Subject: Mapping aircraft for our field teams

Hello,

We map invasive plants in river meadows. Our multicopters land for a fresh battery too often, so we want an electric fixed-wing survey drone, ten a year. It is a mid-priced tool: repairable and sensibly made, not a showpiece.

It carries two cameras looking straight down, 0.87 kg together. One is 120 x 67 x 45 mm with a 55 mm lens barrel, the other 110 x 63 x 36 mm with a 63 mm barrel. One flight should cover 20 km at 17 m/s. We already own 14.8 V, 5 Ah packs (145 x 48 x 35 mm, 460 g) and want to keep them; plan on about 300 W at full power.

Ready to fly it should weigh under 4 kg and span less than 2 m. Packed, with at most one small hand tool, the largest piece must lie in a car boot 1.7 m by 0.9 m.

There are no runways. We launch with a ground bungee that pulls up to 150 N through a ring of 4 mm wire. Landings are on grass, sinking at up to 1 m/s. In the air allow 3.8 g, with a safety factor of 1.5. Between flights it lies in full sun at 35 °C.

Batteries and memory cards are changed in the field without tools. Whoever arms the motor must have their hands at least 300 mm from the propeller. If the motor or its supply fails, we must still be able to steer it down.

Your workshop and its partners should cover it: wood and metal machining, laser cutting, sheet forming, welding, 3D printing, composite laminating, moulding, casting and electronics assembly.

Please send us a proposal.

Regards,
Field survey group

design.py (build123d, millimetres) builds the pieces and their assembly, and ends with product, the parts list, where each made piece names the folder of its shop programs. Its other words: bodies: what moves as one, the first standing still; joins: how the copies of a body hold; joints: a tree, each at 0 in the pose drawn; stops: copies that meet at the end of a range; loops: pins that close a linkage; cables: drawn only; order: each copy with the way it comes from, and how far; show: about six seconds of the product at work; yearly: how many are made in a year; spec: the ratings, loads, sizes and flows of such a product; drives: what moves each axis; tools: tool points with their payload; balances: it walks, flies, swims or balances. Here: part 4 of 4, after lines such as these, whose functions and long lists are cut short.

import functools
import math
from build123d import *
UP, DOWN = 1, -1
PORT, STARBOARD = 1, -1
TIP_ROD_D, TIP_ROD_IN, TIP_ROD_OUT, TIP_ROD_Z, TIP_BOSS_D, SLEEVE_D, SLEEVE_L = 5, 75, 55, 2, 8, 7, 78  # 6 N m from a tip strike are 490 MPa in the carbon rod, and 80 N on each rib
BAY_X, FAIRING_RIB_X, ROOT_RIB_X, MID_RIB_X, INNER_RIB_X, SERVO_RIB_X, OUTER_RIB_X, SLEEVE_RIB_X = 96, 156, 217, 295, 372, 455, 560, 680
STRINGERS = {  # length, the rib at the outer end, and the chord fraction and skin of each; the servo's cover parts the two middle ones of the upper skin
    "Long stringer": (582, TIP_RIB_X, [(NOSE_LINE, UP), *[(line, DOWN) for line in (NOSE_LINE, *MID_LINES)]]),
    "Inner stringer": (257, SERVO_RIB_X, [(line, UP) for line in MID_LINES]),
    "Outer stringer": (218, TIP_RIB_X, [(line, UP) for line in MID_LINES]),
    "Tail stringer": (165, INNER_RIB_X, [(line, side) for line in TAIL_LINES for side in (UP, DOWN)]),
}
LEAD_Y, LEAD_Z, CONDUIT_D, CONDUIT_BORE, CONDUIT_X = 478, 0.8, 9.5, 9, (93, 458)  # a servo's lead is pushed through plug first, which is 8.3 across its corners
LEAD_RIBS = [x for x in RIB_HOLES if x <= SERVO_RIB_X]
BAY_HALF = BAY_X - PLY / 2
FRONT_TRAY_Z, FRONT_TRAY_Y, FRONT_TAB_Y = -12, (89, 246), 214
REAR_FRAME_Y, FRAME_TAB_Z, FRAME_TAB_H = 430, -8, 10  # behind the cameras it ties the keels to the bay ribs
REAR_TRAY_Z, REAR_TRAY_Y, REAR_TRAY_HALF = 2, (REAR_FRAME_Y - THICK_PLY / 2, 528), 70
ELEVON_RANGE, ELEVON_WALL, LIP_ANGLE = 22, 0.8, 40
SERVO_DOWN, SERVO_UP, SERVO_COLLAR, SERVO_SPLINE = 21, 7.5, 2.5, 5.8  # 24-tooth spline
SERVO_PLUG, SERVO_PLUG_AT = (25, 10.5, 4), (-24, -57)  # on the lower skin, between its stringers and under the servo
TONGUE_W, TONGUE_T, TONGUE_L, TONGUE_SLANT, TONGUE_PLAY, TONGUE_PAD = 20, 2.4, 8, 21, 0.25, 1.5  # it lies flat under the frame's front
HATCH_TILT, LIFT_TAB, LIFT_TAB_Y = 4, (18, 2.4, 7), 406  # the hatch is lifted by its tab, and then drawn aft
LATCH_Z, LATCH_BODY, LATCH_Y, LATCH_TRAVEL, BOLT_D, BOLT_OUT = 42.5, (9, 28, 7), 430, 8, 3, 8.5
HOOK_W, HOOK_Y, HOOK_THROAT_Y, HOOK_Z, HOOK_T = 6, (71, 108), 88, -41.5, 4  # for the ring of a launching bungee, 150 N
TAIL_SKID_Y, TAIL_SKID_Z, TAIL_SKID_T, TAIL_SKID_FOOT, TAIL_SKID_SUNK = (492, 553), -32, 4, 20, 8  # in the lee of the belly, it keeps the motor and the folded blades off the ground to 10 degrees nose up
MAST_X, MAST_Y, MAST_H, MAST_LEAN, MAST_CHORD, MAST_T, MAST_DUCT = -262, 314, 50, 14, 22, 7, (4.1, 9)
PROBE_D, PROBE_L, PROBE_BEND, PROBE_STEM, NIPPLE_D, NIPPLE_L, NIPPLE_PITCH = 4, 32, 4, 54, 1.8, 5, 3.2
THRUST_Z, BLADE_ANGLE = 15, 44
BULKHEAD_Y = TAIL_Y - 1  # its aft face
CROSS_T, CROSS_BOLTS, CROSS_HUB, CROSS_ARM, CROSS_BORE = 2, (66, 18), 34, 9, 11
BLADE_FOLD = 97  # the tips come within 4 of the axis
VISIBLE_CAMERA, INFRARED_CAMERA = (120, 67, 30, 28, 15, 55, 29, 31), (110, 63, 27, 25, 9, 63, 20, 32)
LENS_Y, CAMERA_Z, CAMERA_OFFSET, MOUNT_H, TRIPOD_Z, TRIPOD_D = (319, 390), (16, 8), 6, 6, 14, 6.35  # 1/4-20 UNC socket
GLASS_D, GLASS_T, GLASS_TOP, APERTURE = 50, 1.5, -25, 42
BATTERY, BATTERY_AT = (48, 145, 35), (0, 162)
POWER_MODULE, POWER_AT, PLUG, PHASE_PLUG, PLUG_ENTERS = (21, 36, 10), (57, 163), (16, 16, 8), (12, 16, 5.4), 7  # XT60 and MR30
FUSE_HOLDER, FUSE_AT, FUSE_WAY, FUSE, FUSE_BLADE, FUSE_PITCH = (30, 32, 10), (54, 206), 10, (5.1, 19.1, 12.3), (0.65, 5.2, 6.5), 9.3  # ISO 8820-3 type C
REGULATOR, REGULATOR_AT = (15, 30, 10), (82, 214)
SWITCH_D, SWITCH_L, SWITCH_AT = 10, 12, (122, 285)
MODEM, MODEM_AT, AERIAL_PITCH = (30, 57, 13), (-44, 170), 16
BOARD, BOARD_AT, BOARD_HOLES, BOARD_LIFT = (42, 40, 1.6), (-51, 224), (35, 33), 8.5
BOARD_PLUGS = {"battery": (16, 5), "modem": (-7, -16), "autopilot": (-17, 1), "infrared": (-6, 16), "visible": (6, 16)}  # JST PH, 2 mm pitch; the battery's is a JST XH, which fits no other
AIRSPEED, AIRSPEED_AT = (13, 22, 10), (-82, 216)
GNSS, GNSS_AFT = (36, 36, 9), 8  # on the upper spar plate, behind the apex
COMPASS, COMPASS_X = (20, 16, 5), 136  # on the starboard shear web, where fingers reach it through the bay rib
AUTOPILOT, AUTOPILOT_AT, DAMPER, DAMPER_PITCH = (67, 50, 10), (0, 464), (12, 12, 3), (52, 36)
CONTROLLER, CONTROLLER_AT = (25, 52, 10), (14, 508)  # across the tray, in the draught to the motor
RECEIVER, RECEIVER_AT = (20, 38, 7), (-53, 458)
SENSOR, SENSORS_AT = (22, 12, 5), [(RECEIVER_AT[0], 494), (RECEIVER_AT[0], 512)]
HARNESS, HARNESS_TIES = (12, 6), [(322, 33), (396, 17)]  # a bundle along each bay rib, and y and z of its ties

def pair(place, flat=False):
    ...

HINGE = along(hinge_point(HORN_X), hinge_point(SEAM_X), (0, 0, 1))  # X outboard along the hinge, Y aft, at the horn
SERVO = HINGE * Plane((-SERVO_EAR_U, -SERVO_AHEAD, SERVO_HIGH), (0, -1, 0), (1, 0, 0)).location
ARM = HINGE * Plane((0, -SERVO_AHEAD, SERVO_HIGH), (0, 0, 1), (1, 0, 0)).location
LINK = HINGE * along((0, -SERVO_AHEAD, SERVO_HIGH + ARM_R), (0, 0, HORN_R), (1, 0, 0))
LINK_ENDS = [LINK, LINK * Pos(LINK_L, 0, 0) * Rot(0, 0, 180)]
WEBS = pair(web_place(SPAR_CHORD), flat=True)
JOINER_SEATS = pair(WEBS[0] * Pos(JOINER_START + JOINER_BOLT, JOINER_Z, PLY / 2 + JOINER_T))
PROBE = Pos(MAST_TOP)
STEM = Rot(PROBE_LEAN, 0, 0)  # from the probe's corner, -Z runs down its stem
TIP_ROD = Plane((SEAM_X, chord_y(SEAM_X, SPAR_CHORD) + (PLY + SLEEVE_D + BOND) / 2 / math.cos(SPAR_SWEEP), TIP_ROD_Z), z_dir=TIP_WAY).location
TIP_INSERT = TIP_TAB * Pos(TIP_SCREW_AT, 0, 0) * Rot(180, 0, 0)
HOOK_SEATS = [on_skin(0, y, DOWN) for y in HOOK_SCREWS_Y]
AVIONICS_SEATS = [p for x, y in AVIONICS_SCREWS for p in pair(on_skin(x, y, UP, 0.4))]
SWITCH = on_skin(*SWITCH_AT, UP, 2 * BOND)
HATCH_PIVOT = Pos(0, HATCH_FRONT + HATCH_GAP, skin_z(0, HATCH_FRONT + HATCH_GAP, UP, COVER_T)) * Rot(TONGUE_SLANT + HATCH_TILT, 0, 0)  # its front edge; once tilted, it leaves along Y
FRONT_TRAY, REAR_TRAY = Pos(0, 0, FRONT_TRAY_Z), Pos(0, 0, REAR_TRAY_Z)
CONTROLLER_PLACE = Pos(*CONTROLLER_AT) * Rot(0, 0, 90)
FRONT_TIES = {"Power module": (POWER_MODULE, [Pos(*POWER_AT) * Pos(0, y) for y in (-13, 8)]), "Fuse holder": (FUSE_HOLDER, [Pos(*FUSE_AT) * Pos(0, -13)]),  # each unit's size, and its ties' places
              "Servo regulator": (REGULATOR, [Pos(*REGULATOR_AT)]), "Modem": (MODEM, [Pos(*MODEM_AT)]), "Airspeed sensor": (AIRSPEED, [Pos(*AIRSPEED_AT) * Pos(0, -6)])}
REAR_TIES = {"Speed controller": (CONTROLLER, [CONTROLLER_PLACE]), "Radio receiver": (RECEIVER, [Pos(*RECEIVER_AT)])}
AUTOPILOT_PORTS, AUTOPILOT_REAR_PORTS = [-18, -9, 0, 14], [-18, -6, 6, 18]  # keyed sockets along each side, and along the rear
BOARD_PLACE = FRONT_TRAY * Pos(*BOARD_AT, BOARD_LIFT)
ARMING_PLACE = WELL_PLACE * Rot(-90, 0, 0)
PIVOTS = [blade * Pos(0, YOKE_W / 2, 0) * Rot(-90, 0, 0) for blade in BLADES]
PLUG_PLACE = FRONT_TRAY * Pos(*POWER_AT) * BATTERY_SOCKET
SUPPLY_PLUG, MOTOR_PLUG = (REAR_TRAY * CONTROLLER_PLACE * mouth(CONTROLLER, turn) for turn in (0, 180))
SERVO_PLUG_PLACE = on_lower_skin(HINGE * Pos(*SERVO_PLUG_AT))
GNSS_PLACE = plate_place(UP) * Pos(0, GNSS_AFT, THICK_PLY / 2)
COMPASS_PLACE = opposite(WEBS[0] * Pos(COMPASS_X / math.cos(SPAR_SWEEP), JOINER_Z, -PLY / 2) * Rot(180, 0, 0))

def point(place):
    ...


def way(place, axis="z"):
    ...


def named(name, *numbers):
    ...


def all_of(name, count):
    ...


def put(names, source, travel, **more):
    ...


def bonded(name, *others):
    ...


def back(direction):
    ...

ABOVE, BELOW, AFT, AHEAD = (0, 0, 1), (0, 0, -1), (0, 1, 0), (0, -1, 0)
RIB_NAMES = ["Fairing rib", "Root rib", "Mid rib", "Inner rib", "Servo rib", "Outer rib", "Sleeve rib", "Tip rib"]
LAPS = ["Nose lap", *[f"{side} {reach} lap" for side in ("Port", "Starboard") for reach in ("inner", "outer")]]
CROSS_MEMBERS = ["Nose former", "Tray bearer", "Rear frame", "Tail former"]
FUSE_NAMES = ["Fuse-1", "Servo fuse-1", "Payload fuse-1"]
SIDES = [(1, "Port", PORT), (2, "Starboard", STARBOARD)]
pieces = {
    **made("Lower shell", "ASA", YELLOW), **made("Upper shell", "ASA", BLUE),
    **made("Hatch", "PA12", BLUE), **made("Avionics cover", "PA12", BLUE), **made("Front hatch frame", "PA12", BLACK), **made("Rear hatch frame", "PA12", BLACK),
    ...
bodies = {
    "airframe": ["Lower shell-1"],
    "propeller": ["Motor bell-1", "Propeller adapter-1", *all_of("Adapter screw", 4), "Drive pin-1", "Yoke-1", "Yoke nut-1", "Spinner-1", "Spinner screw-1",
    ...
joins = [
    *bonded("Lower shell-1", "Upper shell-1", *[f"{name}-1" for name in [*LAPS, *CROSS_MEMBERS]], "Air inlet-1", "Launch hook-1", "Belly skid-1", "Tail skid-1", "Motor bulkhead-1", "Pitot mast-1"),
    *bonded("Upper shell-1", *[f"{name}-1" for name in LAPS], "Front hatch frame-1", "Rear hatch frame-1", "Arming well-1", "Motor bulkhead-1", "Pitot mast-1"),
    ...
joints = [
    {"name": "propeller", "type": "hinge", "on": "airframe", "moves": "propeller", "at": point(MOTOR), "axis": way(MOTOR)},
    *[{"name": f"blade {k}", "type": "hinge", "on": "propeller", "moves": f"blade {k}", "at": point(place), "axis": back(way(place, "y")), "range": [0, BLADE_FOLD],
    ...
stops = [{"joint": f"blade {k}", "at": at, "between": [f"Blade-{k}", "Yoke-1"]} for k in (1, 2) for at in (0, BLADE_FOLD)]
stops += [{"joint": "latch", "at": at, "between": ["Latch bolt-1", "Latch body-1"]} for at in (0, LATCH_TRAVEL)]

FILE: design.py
stops += [{"joint": "hatch.turn", "at": 0, "between": ["Hatch-1", f"{end} hatch frame-1"]} for end in ("Front", "Rear")]  # it lies on their ledge all round
loops = []
drives = [{"joint": "propeller", "by": ["Motor base-1", "Motor bell-1"], "rated": 0.5, "peak": 0.73, "speed": 5000 * 6}]  # at 21 A and 30 A
wing_groups, wing_steps, outside_steps = [], [], []
for k, Side, sign in SIDES:
    side, mine = Side.lower(), (lambda place, k=k: pair(place)[k - 1])
    ribs, ends, axis = [f"{name}-{k}" for name in RIB_NAMES], (k, k + 2), [v * (1 if i == 0 else sign) for i, v in enumerate(way(HINGE, "x"))]
    outboard, rod_way, tip_way = [sign * v for v in axis], way(mine(LINK), "x"), way(mine(TIP_ROD))
    stringers = {face: [f"{name}-{2 * i + k}" for name, (_, _, lines) in STRINGERS.items() for i, line in enumerate(lines) if line[1] == face] for face in (UP, DOWN)}  # they lie in the ribs' notches
    bodies[f"{side} elevon"] = [f"{Side} elevon-1", f"Horn-{k}"]
    bodies[f"{side} servo arm"] = [f"Servo arm-{k}"]
    bodies[f"{side} pushrod"] = [f"Pushrod-{k}", *named("Clevis", *ends), *named("Clevis nut", *ends)]
    joins += [
        *bonded("Lower shell-1", f"Bay rib-{k}", *ribs, f"Spar cap-{k + 2}", *stringers[DOWN], f"Rear web-{k}", f"Hinge strip-{k}"),
        *bonded("Upper shell-1", f"Bay rib-{k}", *ribs, f"Spar cap-{k}", *stringers[UP], f"Rear web-{k}", f"{Side} servo frame-1"),
        *bonded(f"Shear web-{k}", *named("Spar cap", *ends), *ribs), *bonded(f"Rear web-{k}", *ribs[4:]),
        *bonded(f"Conduit-{k}", *ribs[:5]), *bonded(f"Tip sleeve-{k}", f"Sleeve rib-{k}", f"Shear web-{k}"), *bonded(f"{Side} winglet-1", f"Tip rod-{k}"),
        [f"Winglet insert-{k}", f"{Side} winglet-1", "press"],  # knurled, and melted in
        *bonded(f"Bay rib-{k}", "Battery tray-1", "Rear frame-1", *named("Mount bracket", *ends), f"Shear web-{k}", "Front hatch frame-1", "Rear hatch frame-1"),
        *bonded(f"Keel-{k}", "Lower shell-1", "Spar plate-2", "Motor bulkhead-1", "Battery tray-1", "Avionics tray-1", *[f"{name}-1" for name in CROSS_MEMBERS]),
        *[[tie, f"Bay rib-{k}", "tie"] for tie in named("Harness tie", *ends)],
        *bonded(f"{Side} elevon-1", f"Horn-{k}", f"Hinge strip-{k}"), *bonded(f"Finger peg-{k}", f"Root rib-{k}"),
    ]
    joints += [
        {"name": f"{side} elevon", "type": "hinge", "on": "airframe", "moves": f"{side} elevon", "at": point(mine(HINGE)), "axis": axis,
         "range": [-ELEVON_RANGE, ELEVON_RANGE], "flexes": f"Hinge strip-{k}"},
        {"name": f"{side} servo", "type": "hinge", "on": "airframe", "moves": f"{side} servo arm", "at": point(mine(ARM)), "axis": axis},  # it leads the elevon, by 1.5 to 1
        {"name": f"{side} clevis", "type": "hinge", "on": f"{side} servo arm", "moves": f"{side} pushrod", "at": point(mine(LINK)), "axis": axis},
    ]
    loops.append({"between": [f"{side} pushrod", f"{side} elevon"], "at": point(mine(LINK_ENDS[1])), "axis": axis})
    drives.append({"joint": f"{side} elevon", "by": [f"Servo case-{k}", f"Servo arm-{k}"], "rated": 0.27, "peak": 0.8, "speed": 330})  # at the hinge, through the levers
    wing_groups += [
        {"group": f"{side} spar", "steps": [
            {"put": [f"Shear web-{k}"]}, put(ribs, BELOW, 50), put(f"Spar cap-{k}", ABOVE, 10), put(f"Spar cap-{k + 2}", BELOW, 10), put(f"Rear web-{k}", ABOVE, 30),
            put(stringers[UP], ABOVE, 10), put(stringers[DOWN], BELOW, 10), put(f"Conduit-{k}", (-sign, 0, 0), SERVO_RIB_X), put(f"Tip sleeve-{k}", tip_way, SLEEVE_L + 5)]},
        {"group": f"{side} winglet", "steps": [{"put": [f"{Side} winglet-1"]}, put(f"Tip rod-{k}", back(tip_way), TIP_ROD_OUT + 5), put(f"Winglet insert-{k}", way(mine(TIP_INSERT)), 10)]},
        {"group": f"{side} elevon", "steps": [{"put": [f"{Side} elevon-1"]}, put(f"Horn-{k}", way(mine(HINGE)), 20)]},
        {"group": f"{side} servo", "steps": [
            {"put": [f"{Side} servo cover-1"]}, put([f"Servo case-{k}", f"Servo arm-{k}"], back(way(mine(HINGE))), 40), put(named("Servo screw", *ends), outboard, 10)]},
        {"group": f"{side} pushrod", "steps": [
            {"put": [f"Pushrod-{k}"]}, put(f"Clevis nut-{k}", back(rod_way), 12), put(f"Clevis-{k}", back(rod_way), 10),
            put(f"Clevis nut-{k + 2}", rod_way, 12), put(f"Clevis-{k + 2}", rod_way, 10)]},
    ]
    wing_steps += [put(f"@{side} spar", way(WEBS[k - 1], "x"), 120)]
    outside_steps += [
        put(f"@{side} winglet", tip_way, TIP_ROD_IN + 10), put(f"Winglet screw-{k}", way(mine(TIP_INSERT)), 10),
        put(f"@{side} elevon", AFT, 30), put(f"Hinge strip-{k}", BELOW, 10),
        put(f"Servo plug-{k}", way(mine(HINGE)), 40), put(f"@{side} servo", way(mine(HINGE)), 40), put(named("Cover screw", *range(k, 9, 2)), way(mine(HINGE)), 10),
        put(f"@{side} pushrod", ABOVE, 15),  # each clevis is sprung open, and snaps its pin through arm or horn
    ]

order = [
    *wing_groups,
    {"group": "bulkhead", "steps": [{"put": ["Motor bulkhead-1"]}, put(all_of("Press nut", 4), AHEAD, 5)]},
    {"group": "skeleton", "steps": [  # tabs, laps and pegs locate every piece of it
        {"put": ["Battery tray-1"]}, put("Tray bearer-1", BELOW, 40), put("Bay rib-1", (1, 0, 0), 10), put("Rear frame-1", (-1, 0, 0), 10), put("Bay rib-2", (-1, 0, 0), 10),
        put(named("Mount bracket", 1, 3), (-1, 0, 0), 10), put(named("Mount bracket", 2, 4), (1, 0, 0), 10),
        *wing_steps, {"put": ["Spar joiner-1"], "path": [[0, -4, 0], [0, 0, 60]]},
        *[put(f"Joiner {name}-{k}", turn(way(seat)), 12) for k, seat in enumerate(JOINER_SEATS, 1) for name, turn in (("screw", list), ("washer", back), ("nut", back))],
        put("Spar plate-1", ABOVE, 30), put("Spar plate-2", BELOW, 30), put(all_of("Keel", 2), BELOW, 50), put("Tail former-1", ABOVE, 30), put("Avionics tray-1", ABOVE, 30),
        put("Nose former-1", AHEAD, 10), put("@bulkhead", AFT, 10), put("Board carrier-1", ABOVE, 10), put(named("Damping pad", 5, 6), AHEAD, 10)]},
    {"group": "upper shell", "steps": [{"put": ["Upper shell-1"]}, put(["Front hatch frame-1", "Port servo frame-1", "Starboard servo frame-1", "Arming well-1"], BELOW, 60),
                                       put("Rear hatch frame-1", BELOW, 60)]},
    {"group": "lids", "steps": [{"put": ["Hatch-1"]}, put(["Latch body-1", "Latch bolt-1"], BELOW, 30), put("Avionics cover-1", BELOW, 20, aside={"Latch bolt-1": [0, -LATCH_TRAVEL, 0]})]},
    {"group": "motor", "steps": [
        {"put": ["Motor base-1", "Motor windings-1", "Motor bell-1"]}, put("Motor cross-1", AHEAD, 10), put(all_of("Motor screw", 4), AHEAD, 10),
        put("Propeller adapter-1", AFT, 10), put(all_of("Adapter screw", 4), AFT, 10), put("Drive pin-1", AFT, 10)]},
    {"group": "propeller", "steps": [
        {"put": ["Yoke-1"]}, put(all_of("Blade", 2), AFT, 15),
        *[put(f"Pivot {name}-{k}", turn(way(place)), 25) for k, place in enumerate(PIVOTS, 1) for name, turn in (("screw", list), ("nut", back))]]},
    {"group": "cradle", "steps": [{"put": ["Camera cradle-1"]}, put(all_of("Camera pad", 4), ABOVE, 40)]},
    {"group": "modem", "steps": [{"put": ["Modem-1"]}, put(all_of("Modem aerial", 2), AHEAD, 10)]},
    # the lower shell lies in its routing cradle, which sets the twist; the upper shell is located by the laps and the hatch frame's knees, and a vacuum bag presses it home
    {"put": ["Lower shell-1"]},
    put("Air inlet-1", ABOVE, 40), put("Launch hook-1", ABOVE, 40), *[put(f"Hook screw-{k}", way(seat), 15) for k, seat in enumerate(HOOK_SEATS, 1)], put("Belly skid-1", BELOW, 30),
    *[{"put": [f"{name}-1"], "path": [[0, 3, 1], [0, 0, 30]]} for name in LAPS], put("@skeleton", ABOVE, 60), put(all_of("Finger peg", 2), BELOW, 15), put("Tail skid-1", BELOW, 15),
    put("@upper shell", ABOVE, 80),
    put("Pitot mast-1", ABOVE, 50), put("Pitot probe-1", way(STEM), PROBE_STEM + 15), put("Arming switch-1", way(SWITCH), 20),
    *outside_steps,
    put("@motor", AFT, 20), put(all_of("Cross screw", 4), AFT, 40),
    # the equipment goes in from above, and comes out the same way
    {"put": ["Magnetometer-1"], "path": [[0, 45, 0], [100, 0, 0], [0, 0, 90]]}, {"put": ["Arming socket-1"], "path": [[0, 0, -11], [-60, 0, 0], [0, -12, 0], [0, 0, 90]]},
    put([*all_of("Damping pad", 4), "Variometer-1", "Temperature module-1"], ABOVE, 60), put(["Autopilot-1", "Speed controller-1", "Radio receiver-1"], ABOVE, 60),
    {"put": ["Controller plug-1"], "path": [[9, 0, 0], [0, 0, 60]]}, {"put": ["Motor plug-1"], "path": [[-9, 0, 0], [0, 0, 60]]},
    {"put": ["Airspeed sensor-1"], "path": [[0, 0, 12], [20, 0, 0], [0, 0, 90]]}, {"put": ["@modem"], "path": [[0, 0, 2], [30, 0, 0], [0, 0, 90]]},
    {"put": ["Servo regulator-1", "Power module-1"], "path": [[0, 0, 2], [-20, 0, 0], [0, 0, 90]]}, put("Fuse holder-1", ABOVE, 90),
    {"put": [*[tie for name, (_, places) in {**FRONT_TIES, **REAR_TIES}.items() for tie in all_of(f"{name} tie", len(places))], *all_of("Harness tie", 4)], "in_place": "tied"},
    put(FUSE_NAMES, ABOVE, 80), put("Payload board-1", ABOVE, 80), put(all_of("Board screw", 4), ABOVE, 80), put("Satellite receiver-1", ABOVE, 40),
    put(all_of("Window gasket", 2), ABOVE, 90), put(all_of("Window glass", 2), ABOVE, 90), put(all_of("Window ring", 2), ABOVE, 90), put(all_of("Window screw", 6), ABOVE, 90),
    put(all_of("Rubber mount", 4), ABOVE, 60), put("@cradle", ABOVE, 90),
    put(["Visible camera-1", "Visible lens-1"], ABOVE, 90), put(["Infrared camera-1", "Infrared lens-1"], ABOVE, 90), put("Battery-1", ABOVE, 90),
    {"put": ["Visible strap-1", "Infrared strap-1", *all_of("Battery strap", 2)], "in_place": "threaded"}, put("Battery plug-1", ABOVE, 80),
    put("@lids", way(HATCH_PIVOT, "y"), 3 * TONGUE_L, turn={"at": point(HATCH_PIVOT), "axis": [1, 0, 0], "angle": HATCH_TILT}),  # latched together, so that the cover is screwed down in line with the bolt
    *[put(f"Avionics cover screw-{k}", way(seat), 15) for k, seat in enumerate(AVIONICS_SEATS, 1)],
    # the propeller is fitted after the bench test, and the arming plug on the launching line
    put("@propeller", AFT, 30), put("Yoke nut-1", AFT, 15), put("Spinner-1", AFT, 15), put("Spinner screw-1", AFT, 25), put("Arming plug-1", ABOVE, 30),
]


def lead(d, colour, *points, aside=0.0):
    """A cable through points of the airframe; a point is x, y, z, and then the cable's direction, unless it follows from its neighbours. A core of a flat lead runs aside of them."""
    spots = [Vector(*p[:3]) for p in points]
    free = lambda k: (spots[k + 1] - spots[k]).normalized() + (spots[k] - spots[k - 1]).normalized()
    ways = [(Vector(p[3]) if len(p) > 3 else free(k)).normalized() for k, p in enumerate(points)]
    if aside:
        level = [w.cross(Vector(ABOVE)) for w in ways]
        spots = [p + (level[k] if level[k].length else level[abs(k - 1)]).normalized() * aside for k, p in enumerate(spots)]
    return {"d": d, "finish": f"{colour} silicone", "through": [["airframe", point(Pos(p)), [round(v, 3) for v in w]] for p, w in zip(spots, ways)]}


def at(place, direction, sign=PORT):
    """A cable's point at a place, with a direction in that place's own axes."""
    (x, y, z), (u, v, w) = place.position, (place * Pos(*direction)).position - place.position
    return (sign * x, y, z, (sign * u, v, w))


def lane(sign, high, out=HARNESS[1] / 2):
    """Over the spar plate, and aft along a bay rib through both ties, clear of the cradle; high and out are the lead's place in the bundle."""
    return [(sign * (BAY_HALF - out), y, z + high, AFT) for y, z in [(296, 39), *HARNESS_TIES, (REAR_FRAME_Y - 8, HARNESS_TIES[-1][1] - 3)]]


def socket(sign, k):
    """Down into one of the autopilot's side sockets."""
    x, y = sign * (AUTOPILOT[0] / 2 - 4), AUTOPILOT_AT[1] + AUTOPILOT_PORTS[k]
    return [(x + sign * 9, y, SOCKET_Z + 9, (-sign, 0, 0)), (x, y, SOCKET_Z, BELOW)]


def rear_socket(k, direction):
    return (AUTOPILOT_REAR_PORTS[k], AUTOPILOT_AT[1] + AUTOPILOT[1] / 2 - 4, SOCKET_Z, direction)


def board_plug(name, direction=ABOVE, pin=(0, 0)):
    return (*(BOARD_PLACE * Pos(*BOARD_PLUGS[name], BOARD[2]) * Pos(*pin)).position, direction)


def servo_cores(sign, k, colour):
    """One of three cores from the autopilot through the conduit to a servo's plug, and on to the servo in a loop that lets its cover lift clear."""
    plug = lambda u, v, z, direction: at(SERVO_PLUG_PLACE * Pos(u, v, z), direction, sign)
    end, middle = SERVO_PLUG[0] / 2, SERVO_PLUG[2] / 2
    return [lead(1.2, colour, rear_socket(-1 if sign == PORT else 0, ABOVE), (sign * 26, 488, SOCKET_Z + 7, (sign, 0.3, 0)), (sign * 50, 486, 18), (sign * 70, 481, 11.5), (sign * 81, LEAD_Y, 3),
                 *[(sign * x, LEAD_Y, LEAD_Z, (sign, 0, 0)) for x in (CONDUIT_X[0] - 3, *LEAD_RIBS[1:-1], CONDUIT_X[1] + 1)], plug(-end, 0, middle, (1, 0, 0)), aside=1.3 * k),
            lead(1.2, colour, plug(end, 0, middle, (1, 0, 0)), plug(end + 15, -4, middle, (1, 0, 0)), plug(end + 21.5, 2.5, middle, AFT), plug(end + 15, 9, middle, (-1, -0.1, 0)), plug(-end, 7, middle + 2.5, (-1, -0.1, 0.2)),
                 plug(-end - 8, -1, 9, (0, -1, 0.6)), at(SERVO * Pos(0, 0, -SERVO_DOWN), ABOVE, sign), aside=1.3 * k)]


def radio_cores(k, colour):
    """One of the three cores from autopilot to receiver, on to the variometer, and on to the temperature module."""
    step, rear, z = 1.3 * k, RECEIVER_AT[1] + RECEIVER[1] / 2, REAR_TRAY_Z + SENSOR[2] / 2
    x, y, top, _ = socket(STARBOARD, 3)[-1]
    ends = [rear, *[at_y + way * SENSOR[1] / 2 for _, at_y in SENSORS_AT for way in (-1, 1)]]
    return [lead(1.2, colour, (x, y + step, top, ABOVE), (x - 10, y + step, top + 6), (RECEIVER_AT[0] + 5, rear - 3 + step, REAR_TRAY_Z + RECEIVER[2] + 1, BELOW)),
            *[lead(1.2, colour, (RECEIVER_AT[0] + step, a, z, AFT), (RECEIVER_AT[0] + step, b, z, AFT)) for a, b in (ends[0:2], ends[2:4])]]


def pitot_tube(k):
    """From a nipple of the sensor, through three ribs and into the mast's fork, onto a nipple of the probe: the rear one has the total pressure."""
    x, y = AIRSPEED_AT[0] + 2.5 * k, MAST_Y + 3 + 1.6 * k
    return lead(2.5, "clear", (x, AIRSPEED_AT[1] + AIRSPEED[1] / 2 + 4, FRONT_TRAY_Z + AIRSPEED[2] / 2, AFT), (-BAY_X, 259 + 3 * k, 3, (-1, 0.5, 0)), (-FAIRING_RIB_X, 284 + 2 * k, 3),
                (-ROOT_RIB_X, y - 8, 3), (MAST_X + 12, y, 2, (-1, 0.2, 0)), at(PROBE * STEM * Pos(0, (k - 1) * NIPPLE_PITCH / 2, -PROBE_STEM - NIPPLE_L), ABOVE))


CORES = [(-1, "brown"), (0, "red"), (1, "orange")]  # return, supply and signal
MODULE_Z, MODULE_REAR, PLUG_BACK = FRONT_TRAY_Z + POWER_MODULE[2] / 2, POWER_AT[1] + POWER_MODULE[1] / 2, PLUG_ENTERS - PLUG[1]
MODULE_SIDES = {sign: POWER_AT[0] + sign * POWER_MODULE[0] / 2 for sign in (PORT, STARBOARD)}
FUSE_ENDS = {sign: FUSE_AT[1] + sign * FUSE_HOLDER[1] / 2 for sign in (-1, 1)}
ARMING_POLES = [ARMING_PLACE * Pos(x, PLUG[1]) for x in (-4, 4)]
SOCKET_Z = REAR_TRAY_Z + DAMPER[2] + AUTOPILOT[2] + 5
MODEM_PLUG = (MODEM_AT[1] + MODEM[1] / 2 - 4, FRONT_TRAY_Z + MODEM[2] + 2.5)
PHASES_AT = (-15.8, THRUST_Z - 15.3)  # through the bulkhead's window, 2 mm clear of its edge and of the cross

# 14.8 V from the battery, through its XT60 plug and the power module, to the common feed of the fuse holder, in 2.5 mm2. Each branch has its own fuse there:
#   30 A: arming plug, speed controller (21 A at full throttle, 30 A peak), in 2.5 mm2; three phases in 1.5 mm2 to the motor, which has no encoder. The controller's own regulator is not connected.
#   3 A: servo regulator (1.1 A), in 0.5 mm2. Its 5.5 V, 5 A feed the autopilot's servo rail, and both servos with their potentiometers (1.2 A stalled, each).
#   2 A: payload board (0.3 A), in 0.25 mm2, led behind the battery's stop. 5 V, 1 A from that board: the modem.
# 5.3 V, 3 A from the power module: autopilot, and through it satellite receiver, magnetometer, airspeed sensor, radio receiver and its two telemetry modules.
# The arming plug is the motor's stop: pulled, it leaves controller and motor dead. With it out, or the 30 A fuse blown, autopilot and elevons go on working.
# The pack has no cut-out of its own, which would stop the elevons too: the controller cuts the motor at 3.2 V a cell, the autopilot turns home before that, and a probe reports the pack's heat.
# The arming switch blocks the autopilot's outputs to the controller and the servos; the controller brakes the motor. The cameras run on their own cells.
# Sheathed leads have several cores and end in their units' keyed plugs, of which only the sockets are drawn; the pack's balance lead is left out
cables = [
    *[lead(3.5, colour, (BATTERY[0] / 2, y, 8, (1, 0, 0)), (POWER_AT[0] + x - 10, y + 18, 17), (POWER_AT[0] + x, POWER_AT[1] - 15, 27.5, AFT), at(PLUG_PLACE * Pos(x, PLUG_BACK), AFT))
      for colour, x, y in (("red", 4, 96), ("black", -4, 104))],
    lead(3.5, "red", (FUSE_AT[0], MODULE_REAR, MODULE_Z, AFT), (FUSE_AT[0], FUSE_ENDS[-1], MODULE_Z, AFT)),
    lead(3.5, "red", (FUSE_AT[0], FUSE_ENDS[1], MODULE_Z, AFT), (72, 243, -6, (1, 0.3, 0)), (104, 249, -8, (1, 0.1, 0)), at(ARMING_POLES[0], AHEAD)),
    lead(3.5, "red", at(ARMING_POLES[1], AFT), (127, 264, -8, AFT), (127, 304, 2), (114, 342, 9), (BAY_X, 368, 12), *lane(PORT, -4.1, 1.9)[2:], (82, 446, 6), (72, 478, 6), (65, 503, 7),
         at(SUPPLY_PLUG * Pos(4, PLUG_BACK), AFT)),
    lead(3.5, "black", (MODULE_SIDES[PORT], MODULE_REAR - 4, MODULE_Z, (1, 0, 0)), (81, 191, 0, (0, 1, 0.5)), (82, 228, 6), (BAY_X, 258, 0), (116, 282, 1), (122, 305, 4), (111, 339, 12), (BAY_X, 363, 16),
         *lane(PORT, -0.5, 1.9)[2:], (79, 444, 8), (67, 476, 6), (61, 497, 7), at(SUPPLY_PLUG * Pos(-4, PLUG_BACK), AFT)),
    *[lead(2.6, colour, at(MOTOR_PLUG * Pos(0, PLUG_BACK), AHEAD), (-34, 521, 7, AFT), (-26, 536, 4),
           *[(PHASES_AT[0], BULKHEAD_Y + y, PHASES_AT[1], AFT) for y in (-1, CROSS_T + 5.5)], aside=2.7 * k) for colour, k in (("red", 1), ("yellow", 0), ("blue", -1))],  # the bow lets the plug come out
    lead(1.8, "red", (FUSE_AT[0] + FUSE_HOLDER[0] / 2, FUSE_AT[1], MODULE_Z, (1, 0, 0)), (REGULATOR_AT[0] - REGULATOR[0] / 2, FUSE_AT[1], MODULE_Z, (1, 0, 0))),
    lead(1.8, "black", (MODULE_SIDES[PORT], POWER_AT[1] + 3, MODULE_Z, (1, 0, 0)), (81, 177, -8), (REGULATOR_AT[0] + 3, REGULATOR_AT[1] - REGULATOR[1] / 2, MODULE_Z, AFT)),
    lead(2.4, "grey", (REGULATOR_AT[0] + 5, REGULATOR_AT[1] + 9, FRONT_TRAY_Z + REGULATOR[2], ABOVE), (90, 238, 22), (91, 266, 36), *lane(PORT, -2.3, 4.7), (83, 434, 13), (71, 450, 13), (54, 470, 23),
         (30, 471, 33), (13, 479, 31), rear_socket(2, BELOW)),
    lead(2.4, "grey", (POWER_AT[0], MODULE_REAR - 4, FRONT_TRAY_Z + POWER_MODULE[2] + 4, ABOVE), (60, 200, 26), (84, 258, 40), *lane(PORT, 1.4, 4.7), (75, 441, 17), (56, 460, 21), *socket(PORT, 2)),
    lead(2.4, "grey", at(GNSS_PLACE * Pos(GNSS[0] / 2, 0, 2.5), (1, 0, 0)), (64, 268, 41), (84, 279, 43), *lane(PORT, 4.2, 4.7), (76, 438, 19), (56, 444, 22), *socket(PORT, 0)),
    lead(1.8, "grey", at(SWITCH * Pos(0, 0, -SWITCH_L), BELOW), (123, 293, 13), (122, 308, 11), (110, 338, 17), (BAY_X, 360, 20), *lane(PORT, 2.6, 1.9)[2:], (84, 440, 19), (60, 453, 26), *socket(PORT, 1)),
    lead(2.2, "black", at(REAR_TRAY * CONTROLLER_PLACE * Pos(-9, -22, CONTROLLER[2]), ABOVE), (35, 498, 24), (32, 488, 31), socket(PORT, 3)[-1]),
    *[lead(1.4, colour, *start, (29 + 2 * k, 239 + k, -8, (-1, 0.8, 0)), (14, 243 + k, -7, (-1, 0, 0)), (-22, 243 + k, 2), (-32 - k, 236 + k, 8), board_plug("battery", BELOW, (0, 1.25 * k)))
      for colour, k, start in (("red", 1, [(FUSE_AT[0] - FUSE_WAY, FUSE_ENDS[1], MODULE_Z, AFT)]),
                               ("black", -1, [(MODULE_SIDES[STARBOARD], MODULE_REAR - 4, MODULE_Z, (-1, 0, 0)), (34, 190, -9, AFT), (34, 224, -9, AFT)]))],
    *[lead(1.4, colour, board_plug("modem", ABOVE, (k, 0)), (-55 + k, 201, 14, (0.4, -1, 0)), (MODEM_AT[0] - 7 + k, *MODEM_PLUG, BELOW)) for colour, k in (("red", 1), ("black", -1))],
    lead(2.4, "grey", (MODEM_AT[0] + 4, *MODEM_PLUG, ABOVE), (-56, 218, 32), (-87, 260, 40), *lane(STARBOARD, 1.8), (-78, 441, 17), (-56, 445, 22), *socket(STARBOARD, 0)),
    lead(2.2, "grey", board_plug("autopilot"), (-78, 244, 26), (-88, 266, 37), *lane(STARBOARD, -0.5), (-78, 446, 14.5), (-58, 454, 20), *socket(STARBOARD, 1)),
    lead(2, "grey", (*AIRSPEED_AT, FRONT_TRAY_Z + AIRSPEED[2], ABOVE), (-88, 240, 24), (-92, 266, 36), *lane(STARBOARD, -2.6), (-79, 450, 12), (-58, 463, 19), *socket(STARBOARD, 2)),
    lead(2, "grey", (-BATTERY[0] / 2, 220, 18, (-1, 0, 0)), (-68, 232, 25), (-90, 256, 27), (-93, 272, 34.5, (0, 1, 0.2)), *lane(STARBOARD, -4.6), (-81, 452, 8), (-80, 478, 11), (-76, 500, 6),
         (SENSORS_AT[1][0] - SENSOR[0] / 2, SENSORS_AT[1][1], REAR_TRAY_Z + SENSOR[2] / 2, (1, 0, 0))),  # the temperature probe, tucked under a strap
    lead(2.2, "black", board_plug("visible"), (-47, 241, 31, (-0.2, 0.2, 1)), (-58, 262, 41), (-68, 292, 37),
         (CAMERA_OFFSET - VISIBLE_CAMERA[0] / 2, LENS_Y[0] - 14, CAMERA_Z[0] + 16, (1, 0, 0))),
    lead(2.2, "black", board_plug("infrared"), (-60, 241, 32, (-0.3, 0.2, 1)), (-80, 268, 42), *lane(STARBOARD, 4.2)[:2], (-82, 354, 29),
         (-CAMERA_OFFSET - INFRARED_CAMERA[0] / 2, LENS_Y[1] - 24, CAMERA_Z[1] + 16, (1, 0, 0))),
    lead(2, "grey", at(COMPASS_PLACE * Pos(0, 0, COMPASS[2]), ABOVE), (-BAY_X, 352, 14, (1, 0.7, 0.1)), (-89, 374, 21), *lane(STARBOARD, 4.2)[2:], (-78, 437, 20), (-56, 466, 25),
         (-30, 471, 33), (-13, 479, 31), rear_socket(1, BELOW)),
    *[core for k, colour in CORES for core in radio_cores(k, colour)],
    *[core for sign in (PORT, STARBOARD) for k, colour in CORES for core in servo_cores(sign, k, colour)],
    pitot_tube(1), pitot_tube(-1),
]

product = {
    "name": "Flying-wing survey drone",
    "yearly": 10,
    "pieces": pieces, "bodies": bodies, "joins": joins, "joints": joints, "stops": stops, "loops": loops, "drives": drives,
    "balances": True,
    "tools": [{"on": "Camera cradle-1", "at": point(Pos(0, sum(LENS_Y) / 2, GLASS_TOP)), "payload_kg": 0.87}],  # the payload is the two cameras, which are among the pieces too
    "cables": cables,
    "order": order,
    "show": [
        {"move": {"propeller": 720, "port elevon": ELEVON_RANGE, "starboard elevon": ELEVON_RANGE}, "seconds": 1.2, "steady": True},  # climb
        {"move": {"propeller": 1440, "port elevon": ELEVON_RANGE, "starboard elevon": -ELEVON_RANGE}, "seconds": 1.2, "steady": True},  # roll into the next strip
        {"move": {"propeller": 2160, "port elevon": -ELEVON_RANGE, "starboard elevon": ELEVON_RANGE}, "seconds": 1.2, "steady": True},  # and out of it
        {"move": {"propeller": 2520, "port elevon": 0, "starboard elevon": 0}, "seconds": 1.2},  # the controller brakes the motor
        {"move": {"blade 1": BLADE_FOLD, "blade 2": BLADE_FOLD, "port elevon": 12, "starboard elevon": 12}, "seconds": 1.2},  # the blades fold for the flare
    ],
    "spec": {"grams": 3000, "size": [1800, 784, None], "volts": 14.8, "watts": 300,
             "loads": [{"on": "Yoke-1", "newtons": 18, "way": list(AHEAD)}, {"joint": "propeller", "newton_metres": 0.5},
                       {"on": "Launch hook-1", "newtons": 150, "way": list(AHEAD), "at": point(Pos(0, HOOK_THROAT_Y, HOOK_Z + HOOK_T + 4))},
                       {"on": "Tail skid-1", "newtons": 175, "way": list(ABOVE), "at": point(Pos(0, TAIL_SKID_Y[1] - 5, TAIL_SKID_Z))},
                       *[{"joint": f"{side} elevon", "newton_metres": 0.25} for side in ("port", "starboard")]]},
}
